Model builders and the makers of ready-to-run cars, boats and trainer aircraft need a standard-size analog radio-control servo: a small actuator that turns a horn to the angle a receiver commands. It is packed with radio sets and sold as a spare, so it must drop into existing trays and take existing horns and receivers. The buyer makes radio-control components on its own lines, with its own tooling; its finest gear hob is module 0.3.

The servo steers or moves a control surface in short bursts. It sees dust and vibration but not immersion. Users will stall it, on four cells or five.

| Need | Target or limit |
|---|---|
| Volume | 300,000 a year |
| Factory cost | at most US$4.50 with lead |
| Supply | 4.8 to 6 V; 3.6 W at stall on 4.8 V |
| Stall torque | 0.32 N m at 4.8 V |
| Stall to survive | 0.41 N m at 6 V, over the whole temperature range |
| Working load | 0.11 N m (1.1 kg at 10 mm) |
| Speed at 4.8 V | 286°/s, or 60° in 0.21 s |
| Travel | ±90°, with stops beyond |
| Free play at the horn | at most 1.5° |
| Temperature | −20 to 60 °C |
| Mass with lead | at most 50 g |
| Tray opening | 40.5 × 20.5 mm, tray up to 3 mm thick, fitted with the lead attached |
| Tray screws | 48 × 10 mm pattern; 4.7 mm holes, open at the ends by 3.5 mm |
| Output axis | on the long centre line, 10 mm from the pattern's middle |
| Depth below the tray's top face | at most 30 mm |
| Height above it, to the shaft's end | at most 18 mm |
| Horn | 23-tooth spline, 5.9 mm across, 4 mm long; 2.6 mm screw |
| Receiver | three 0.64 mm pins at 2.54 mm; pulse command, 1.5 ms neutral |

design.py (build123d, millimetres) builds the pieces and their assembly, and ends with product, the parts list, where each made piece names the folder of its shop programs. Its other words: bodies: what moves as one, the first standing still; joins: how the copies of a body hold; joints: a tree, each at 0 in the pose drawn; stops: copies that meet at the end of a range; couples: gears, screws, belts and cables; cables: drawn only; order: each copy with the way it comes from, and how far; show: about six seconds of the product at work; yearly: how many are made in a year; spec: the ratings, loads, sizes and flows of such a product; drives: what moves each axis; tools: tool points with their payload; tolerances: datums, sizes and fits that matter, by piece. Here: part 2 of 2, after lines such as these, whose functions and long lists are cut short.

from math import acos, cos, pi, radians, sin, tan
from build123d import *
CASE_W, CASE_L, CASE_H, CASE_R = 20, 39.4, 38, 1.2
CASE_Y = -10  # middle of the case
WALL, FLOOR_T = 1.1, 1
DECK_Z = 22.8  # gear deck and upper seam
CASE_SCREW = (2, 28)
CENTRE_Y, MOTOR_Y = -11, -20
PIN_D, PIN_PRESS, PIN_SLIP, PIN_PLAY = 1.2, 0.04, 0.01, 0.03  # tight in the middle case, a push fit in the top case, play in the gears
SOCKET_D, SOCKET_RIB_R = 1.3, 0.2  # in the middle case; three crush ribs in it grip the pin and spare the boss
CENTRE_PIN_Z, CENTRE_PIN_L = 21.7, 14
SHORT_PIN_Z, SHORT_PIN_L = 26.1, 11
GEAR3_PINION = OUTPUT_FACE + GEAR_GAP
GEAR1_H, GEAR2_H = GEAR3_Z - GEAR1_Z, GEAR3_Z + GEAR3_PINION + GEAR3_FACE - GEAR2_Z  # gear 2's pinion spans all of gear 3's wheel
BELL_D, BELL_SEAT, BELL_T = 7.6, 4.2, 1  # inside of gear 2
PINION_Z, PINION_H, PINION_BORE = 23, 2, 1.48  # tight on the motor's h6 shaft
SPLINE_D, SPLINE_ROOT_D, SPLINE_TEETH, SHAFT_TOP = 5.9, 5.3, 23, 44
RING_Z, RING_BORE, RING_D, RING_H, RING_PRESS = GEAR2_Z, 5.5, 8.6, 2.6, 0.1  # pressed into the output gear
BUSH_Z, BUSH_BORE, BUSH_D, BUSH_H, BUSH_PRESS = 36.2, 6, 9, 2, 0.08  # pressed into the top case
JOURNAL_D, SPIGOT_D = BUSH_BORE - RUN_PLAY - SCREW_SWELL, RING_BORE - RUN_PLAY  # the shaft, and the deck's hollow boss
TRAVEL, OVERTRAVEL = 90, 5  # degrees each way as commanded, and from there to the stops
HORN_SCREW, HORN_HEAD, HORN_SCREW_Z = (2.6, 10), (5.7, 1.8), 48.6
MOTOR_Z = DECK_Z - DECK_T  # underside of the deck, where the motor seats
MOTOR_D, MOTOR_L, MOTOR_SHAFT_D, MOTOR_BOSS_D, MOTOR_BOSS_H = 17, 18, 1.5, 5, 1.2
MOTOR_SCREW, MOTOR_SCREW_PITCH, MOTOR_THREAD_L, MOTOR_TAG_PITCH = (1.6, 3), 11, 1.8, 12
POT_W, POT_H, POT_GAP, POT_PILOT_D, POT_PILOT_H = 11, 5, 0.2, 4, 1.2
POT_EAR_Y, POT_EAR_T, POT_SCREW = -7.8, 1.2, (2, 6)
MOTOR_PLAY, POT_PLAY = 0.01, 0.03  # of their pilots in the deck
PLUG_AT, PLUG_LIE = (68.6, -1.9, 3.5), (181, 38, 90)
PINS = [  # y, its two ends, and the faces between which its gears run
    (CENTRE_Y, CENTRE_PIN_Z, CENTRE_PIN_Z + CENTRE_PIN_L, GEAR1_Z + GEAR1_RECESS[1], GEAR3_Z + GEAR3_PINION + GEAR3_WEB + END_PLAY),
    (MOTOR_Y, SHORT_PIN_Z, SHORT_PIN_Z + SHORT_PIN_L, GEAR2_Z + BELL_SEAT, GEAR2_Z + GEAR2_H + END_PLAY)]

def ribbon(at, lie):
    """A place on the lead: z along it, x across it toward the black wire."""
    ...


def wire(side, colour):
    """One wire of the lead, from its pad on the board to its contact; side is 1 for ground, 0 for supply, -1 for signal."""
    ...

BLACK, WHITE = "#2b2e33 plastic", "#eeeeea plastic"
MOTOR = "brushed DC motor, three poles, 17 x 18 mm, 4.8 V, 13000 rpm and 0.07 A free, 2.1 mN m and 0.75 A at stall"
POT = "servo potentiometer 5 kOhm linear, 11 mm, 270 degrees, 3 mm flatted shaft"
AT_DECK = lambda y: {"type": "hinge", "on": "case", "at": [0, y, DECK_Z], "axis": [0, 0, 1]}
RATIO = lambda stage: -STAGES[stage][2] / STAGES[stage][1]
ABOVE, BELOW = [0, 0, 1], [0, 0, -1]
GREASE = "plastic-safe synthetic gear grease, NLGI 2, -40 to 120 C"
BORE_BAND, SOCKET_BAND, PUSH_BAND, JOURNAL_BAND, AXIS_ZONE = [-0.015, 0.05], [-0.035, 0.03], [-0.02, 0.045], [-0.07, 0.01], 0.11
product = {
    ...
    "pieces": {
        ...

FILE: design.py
        "Top case": {"folder": "top_case", "material": "PA6-GF30", "finish": BLACK},
        "Bottom cover": {"folder": "bottom_cover", "material": "PA6-GF30", "finish": BLACK},
        "Gear 1": {"folder": "gear_1", "material": "PA6", "finish": WHITE},
        "Gear 2": {"folder": "gear_2", "material": "acetal (POM)", "finish": WHITE},
        "Gear 3": {"folder": "gear_3", "material": "PA6-GF30", "finish": WHITE},
        "Output gear": {"folder": "output_gear", "material": "acetal (POM)", "finish": WHITE},
        "Output bush": {"folder": "output_bush", "material": "sintered bronze", "finish": "bronze"},
        "Bearing ring": {"folder": "bearing_ring", "material": "sintered bronze", "finish": "bronze"},
        "Motor pinion": {"folder": "motor_pinion", "material": "brass C360", "finish": "brass"},
        "Board": {"folder": "board", "material": "FR4", "finish": "green plastic"},
        "Grommet": {"folder": "grommet", "material": "rubber NBR", "finish": "black rubber"},
        "Label": {"folder": "label", "material": "PET", "finish": "#dcd7a8 plastic"},
        "Motor": {"bought": MOTOR, "finish": "zinc steel", "material": "steel", "grams": 11.8,
                  "threads": [{"male": False, "d": MOTOR_SCREW[0], "pitch": 0.35, "from": [side * MOTOR_SCREW_PITCH / 2, 0, 0], "to": [side * MOTOR_SCREW_PITCH / 2, 0, -MOTOR_THREAD_L]} for side in (-1, 1)]},
        "Motor rotor": {"bought": MOTOR, "finish": "steel", "material": "steel", "grams": 5},
        "Potentiometer": {"bought": POT, "finish": "black plastic", "material": "PBT-GF30", "grams": 1.6},
        "Potentiometer shaft": {"bought": POT, "finish": "brass", "material": "brass", "grams": 0.9},
        "Centre pin": {"bought": f"hardened and ground pin {PIN_D} h6 x {CENTRE_PIN_L}, 60 HRC", "finish": "steel", "material": "bearing steel 100Cr6", "grams": 0.12},
        "Short pin": {"bought": f"hardened and ground pin {PIN_D} h6 x {SHORT_PIN_L}, 60 HRC", "finish": "steel", "material": "bearing steel 100Cr6", "grams": 0.1},
        "Case screw": {"bought": "TAPPING {}x{}".format(*CASE_SCREW)},
        "Potentiometer screw": {"bought": "TAPPING {}x{}".format(*POT_SCREW)},
        "Motor screw, thread lock": {"bought": "ISO7045 M{}x{}".format(*MOTOR_SCREW)},
        "Horn screw": {"bought": "truss-head tapping screw {} x {}, cross recess".format(*HORN_SCREW), "finish": "chrome", "material": "steel", "grams": 0.5,
                       "threads": [{"male": True, "d": HORN_SCREW[0], "pitch": -0.9, "from": [0, 0, 0], "to": [0, 0, -HORN_SCREW[1]]}]},
        "Horn washer": {"bought": "ISO7089 M3"},
        "Plug": {"bought": "servo plug housing, 3 ways, 2.54 mm, Z type", "finish": "#35359a plastic", "material": "PA6", "grams": 0.25},
        "Contact": {"bought": "crimp socket contact 2.54 mm, 3 A, gold plated", "finish": "gold", "material": "phosphor bronze", "grams": 0.08},
        "Sleeve": {"bought": "heat-shrink sleeve 6.4 x 32", "finish": "#0aa5e0 plastic", "material": "polyolefin", "grams": 0.2},
    },
    "bodies": {
        "case": ["Middle case-1"],
        "output": ["Output gear-1", "Bearing ring-1", "Potentiometer shaft-1", "Horn washer-1", "Horn screw-1"],
        "gear 3": ["Gear 3-1"], "gear 2": ["Gear 2-1"], "gear 1": ["Gear 1-1"],
        "rotor": ["Motor rotor-1", "Motor pinion-1"],
    },
    "joins": [
        ["Motor pinion-1", "Motor rotor-1", "press"], ["Bearing ring-1", "Output gear-1", "press"],
        ["Potentiometer shaft-1", "Output gear-1", "press"], ["Output bush-1", "Top case-1", "press"],
        ["Centre pin-1", "Middle case-1", "press"], ["Short pin-1", "Middle case-1", "press"],
        ["Board-1", "Motor-1", "solder"], ["Board-1", "Potentiometer-1", "solder"], ["Label-1", "Top case-1", "glue"],
        *[[f"Contact-{k}", "Plug-1", "snap"] for k in (1, 2, 3)],
    ],
    "joints": [
        {"name": "output", "moves": "output", **AT_DECK(0), "range": [-TRAVEL, TRAVEL]},
        {"name": "gear 3", "moves": "gear 3", **AT_DECK(CENTRE_Y)},
        {"name": "gear 2", "moves": "gear 2", **AT_DECK(MOTOR_Y)},
        {"name": "gear 1", "moves": "gear 1", **AT_DECK(CENTRE_Y)},
        {"name": "rotor", "moves": "rotor", **AT_DECK(MOTOR_Y)},
    ],
    "stops": [{"joint": "output", "at": way * (TRAVEL + OVERTRAVEL), "between": ["Output gear-1", "Top case-1"]} for way in (-1, 1)],
    "couples": [
        {"follows": "gear 3", "drive": "output", "ratio": RATIO(3), "between": ["Gear 3-1", "Output gear-1"]},
        {"follows": "gear 2", "drive": "gear 3", "ratio": RATIO(2), "between": ["Gear 2-1", "Gear 3-1"]},
        {"follows": "gear 1", "drive": "gear 2", "ratio": RATIO(1), "between": ["Gear 1-1", "Gear 2-1"]},
        {"follows": "rotor", "drive": "gear 1", "ratio": RATIO(0), "between": ["Motor pinion-1", "Gear 1-1"]},
    ],
    # At 4.8 V: 2.1 mN m x 233 x 0.9 a stage gives 0.32 N m at stall. With the greased train's drag
    # the motor draws 0.16 A and runs at 11300 rpm, which gives 60 degrees in 0.21 s.
    "drives": [{"joint": "output", "by": ["Motor-1", "Motor rotor-1"], "rated": 0.11, "peak": 0.32, "speed": 286, "brake": False}],
    "tools": [{"on": "Output gear-1", "at": [0, 0, SHAFT_TOP], "payload_kg": 1.1}],
    # Supply: one rail, 4.8 to 6 V from the receiver, 0.16 A running and 0.75 to 0.95 A at stall, on the red and black wires to J1.
    # Command: pulses on the blue wire to J1, and on to U1, an M51660L servo chip; the trimmer RV2 sets neutral.
    # Motor: the bridge Q1 to Q4 drives it through its two tags, soldered into the board.
    # Potentiometer: U1's regulator feeds it and U1 reads its wiper, through three legs soldered into the board.
    # Each wire is drawn to a point over its pad; its stripped end goes down into the hole and is soldered
    "cables": [wire(1, "black plastic"), wire(0, "#b8262c plastic"), wire(-1, "#1454b4 plastic")],
    "order": [
        {"put": ["Middle case-1"]},
        {"put": ["Short pin-1"], "from": ABOVE, "travel": 15},  # pressed home, with an anvil under the hood
        {"put": ["Gear 1-1"], "path": [[0, 0, 0.6], [5, 0, 0], [0, 0, 15]], "grease": "teeth and bore"},  # it slides in under the hood
        {"put": ["Centre pin-1"], "from": ABOVE, "travel": 15},  # pressed home through gear 1, with an anvil under the deck
        {"group": "motor", "steps": [{"put": ["Motor-1", "Motor rotor-1"]}, {"put": ["Motor pinion-1"], "from": ABOVE, "travel": 6}]},
        {"put": ["@motor"], "from": BELOW, "travel": 30},
        {"put": ["Motor screw, thread lock-1", "Motor screw, thread lock-2"], "from": ABOVE, "travel": 15},
        {"put": ["Potentiometer-1", "Potentiometer shaft-1"], "from": BELOW, "travel": 35},
        {"put": ["Potentiometer screw-1"], "from": BELOW, "travel": 25},
        {"put": ["Gear 2-1"], "from": ABOVE, "travel": 15, "grease": "teeth and short pin"},
        {"group": "shaft", "steps": [{"put": ["Output gear-1"]}, {"put": ["Bearing ring-1"], "from": BELOW, "travel": 6}]},
        {"put": ["@shaft"], "from": ABOVE, "travel": 15, "grease": "teeth, ring and journal"},  # an anvil backs the potentiometer
        {"put": ["Gear 3-1"], "from": ABOVE, "travel": 20, "grease": "teeth and centre pin"},
        {"group": "lid", "steps": [{"put": ["Top case-1"]}, {"put": ["Output bush-1"], "from": BELOW, "travel": 18}]},
        {"put": ["@lid"], "from": ABOVE, "travel": 25},  # the shaft and the side lips guide it onto the pins
        {"put": ["Board-1"], "from": BELOW, "travel": 15},  # with the lead soldered on, and the grommet threaded on the lead
        {"put": ["Grommet-1"], "from": BELOW, "travel": 10},  # then RV2 is turned until a pulse of 1.5 ms gives neutral
        {"put": ["Bottom cover-1"], "from": BELOW, "travel": 10},
        {"put": [f"Case screw-{k}" for k in (1, 2, 3, 4)], "from": BELOW, "travel": 32},
        {"put": ["Label-1"], "from": ABOVE, "travel": 10},
        {"put": ["Horn washer-1"], "from": ABOVE, "travel": 10},
        {"put": ["Horn screw-1"], "from": ABOVE, "travel": 10},
        {"put": ["Sleeve-1"], "from": ABOVE, "travel": 10},  # it is threaded along the lead and shrunk on
        {"put": ["Plug-1"], "from": ABOVE, "travel": 10},
        {"put": [f"Contact-{k}" for k in (1, 2, 3)], "from": list(-ribbon(PLUG_AT, PLUG_LIE).z_dir), "travel": 14},  # crimped on the wires
    ],
    "show": [{"move": {"output": angle}, "seconds": seconds} for angle, seconds in ((45, 0.7), (-45, 1), (TRAVEL, 1.4), (-TRAVEL, 1.9), (0, 1))],
    # Both cases are gauged from the centre pin's socket, which every mesh has in common
    "tolerances": {
        "Middle case": {"datums": [[CASE_W / 2 - WALL / 2, CASE_Y, DECK_Z], [0, CENTRE_Y, CENTRE_PIN_Z + 0.6], [0, MOTOR_Y, SHORT_PIN_Z + 0.6]], "features": [
            *[{"at": [0, y, floor + 0.6], "d": SOCKET_D, "size": SOCKET_BAND, "position": AXIS_ZONE} for y, floor, *_ in PINS],
            {"at": [0, MOTOR_Y, DECK_Z - 0.5], "d": MOTOR_BOSS_D + MOTOR_PLAY, "size": [-0.02, 0.055], "position": AXIS_ZONE},
            {"at": [(POT_PILOT_D + POT_PLAY) / 2, 0, MOTOR_Z + POT_PILOT_H / 2], "size": [0, 0.075]},
            {"at": [SPIGOT_D / 2, 0, RING_Z + RING_H / 2], "size": JOURNAL_BAND, "position": AXIS_ZONE}]},
        "Top case": {"datums": [[CASE_W / 2 - WALL / 2, CASE_Y, DECK_Z], *[[0, y, tip - 0.4] for y, _, tip, *_ in PINS]], "features": [
            *[{"at": [0, y, tip - 0.4], "d": PIN_D + PIN_SLIP, "size": PUSH_BAND, "position": AXIS_ZONE} for y, _, tip, *_ in PINS],
            {"at": [(BUSH_D - BUSH_PRESS) / 2, 0, BUSH_Z + BUSH_H / 2], "size": [-0.045, 0.045], "position": AXIS_ZONE}]},
        "Output bush": {"features": [{"at": [BUSH_BORE / 2, 0, BUSH_H / 2], "size": "H7"}]},
        "Bearing ring": {"features": [{"at": [RING_BORE / 2, 0, RING_H / 2], "size": "H7"}]},
        **{gear: {"features": [{"at": [0, 0, z], "d": PIN_D + PIN_PLAY, "size": BORE_BAND}]}
           for gear, z in (("Gear 1", GEAR1_H / 2), ("Gear 2", (BELL_SEAT + GEAR2_H) / 2), ("Gear 3", GEAR3_PINION / 2))},
        "Output gear": {"features": [{"at": [JOURNAL_D / 2, 0, BUSH_Z + BUSH_H / 2], "size": JOURNAL_BAND},
                                     {"at": [(RING_D - RING_PRESS) / 2, 0, RING_Z + RING_H / 2], "size": [-0.045, 0.045]}]},
        "Motor pinion": {"features": [{"at": [0, 0, PINION_H / 2], "d": PINION_BORE, "size": "H6"}]},
    },
    # The load is the stall torque at 6 V, the highest supply
    "spec": {"grams": 46, "volts": 4.8, "watts": 3.6, "celsius": [-20, 60], "grease": GREASE, "loads": [{"joint": "output", "newton_metres": 0.41}]},
}
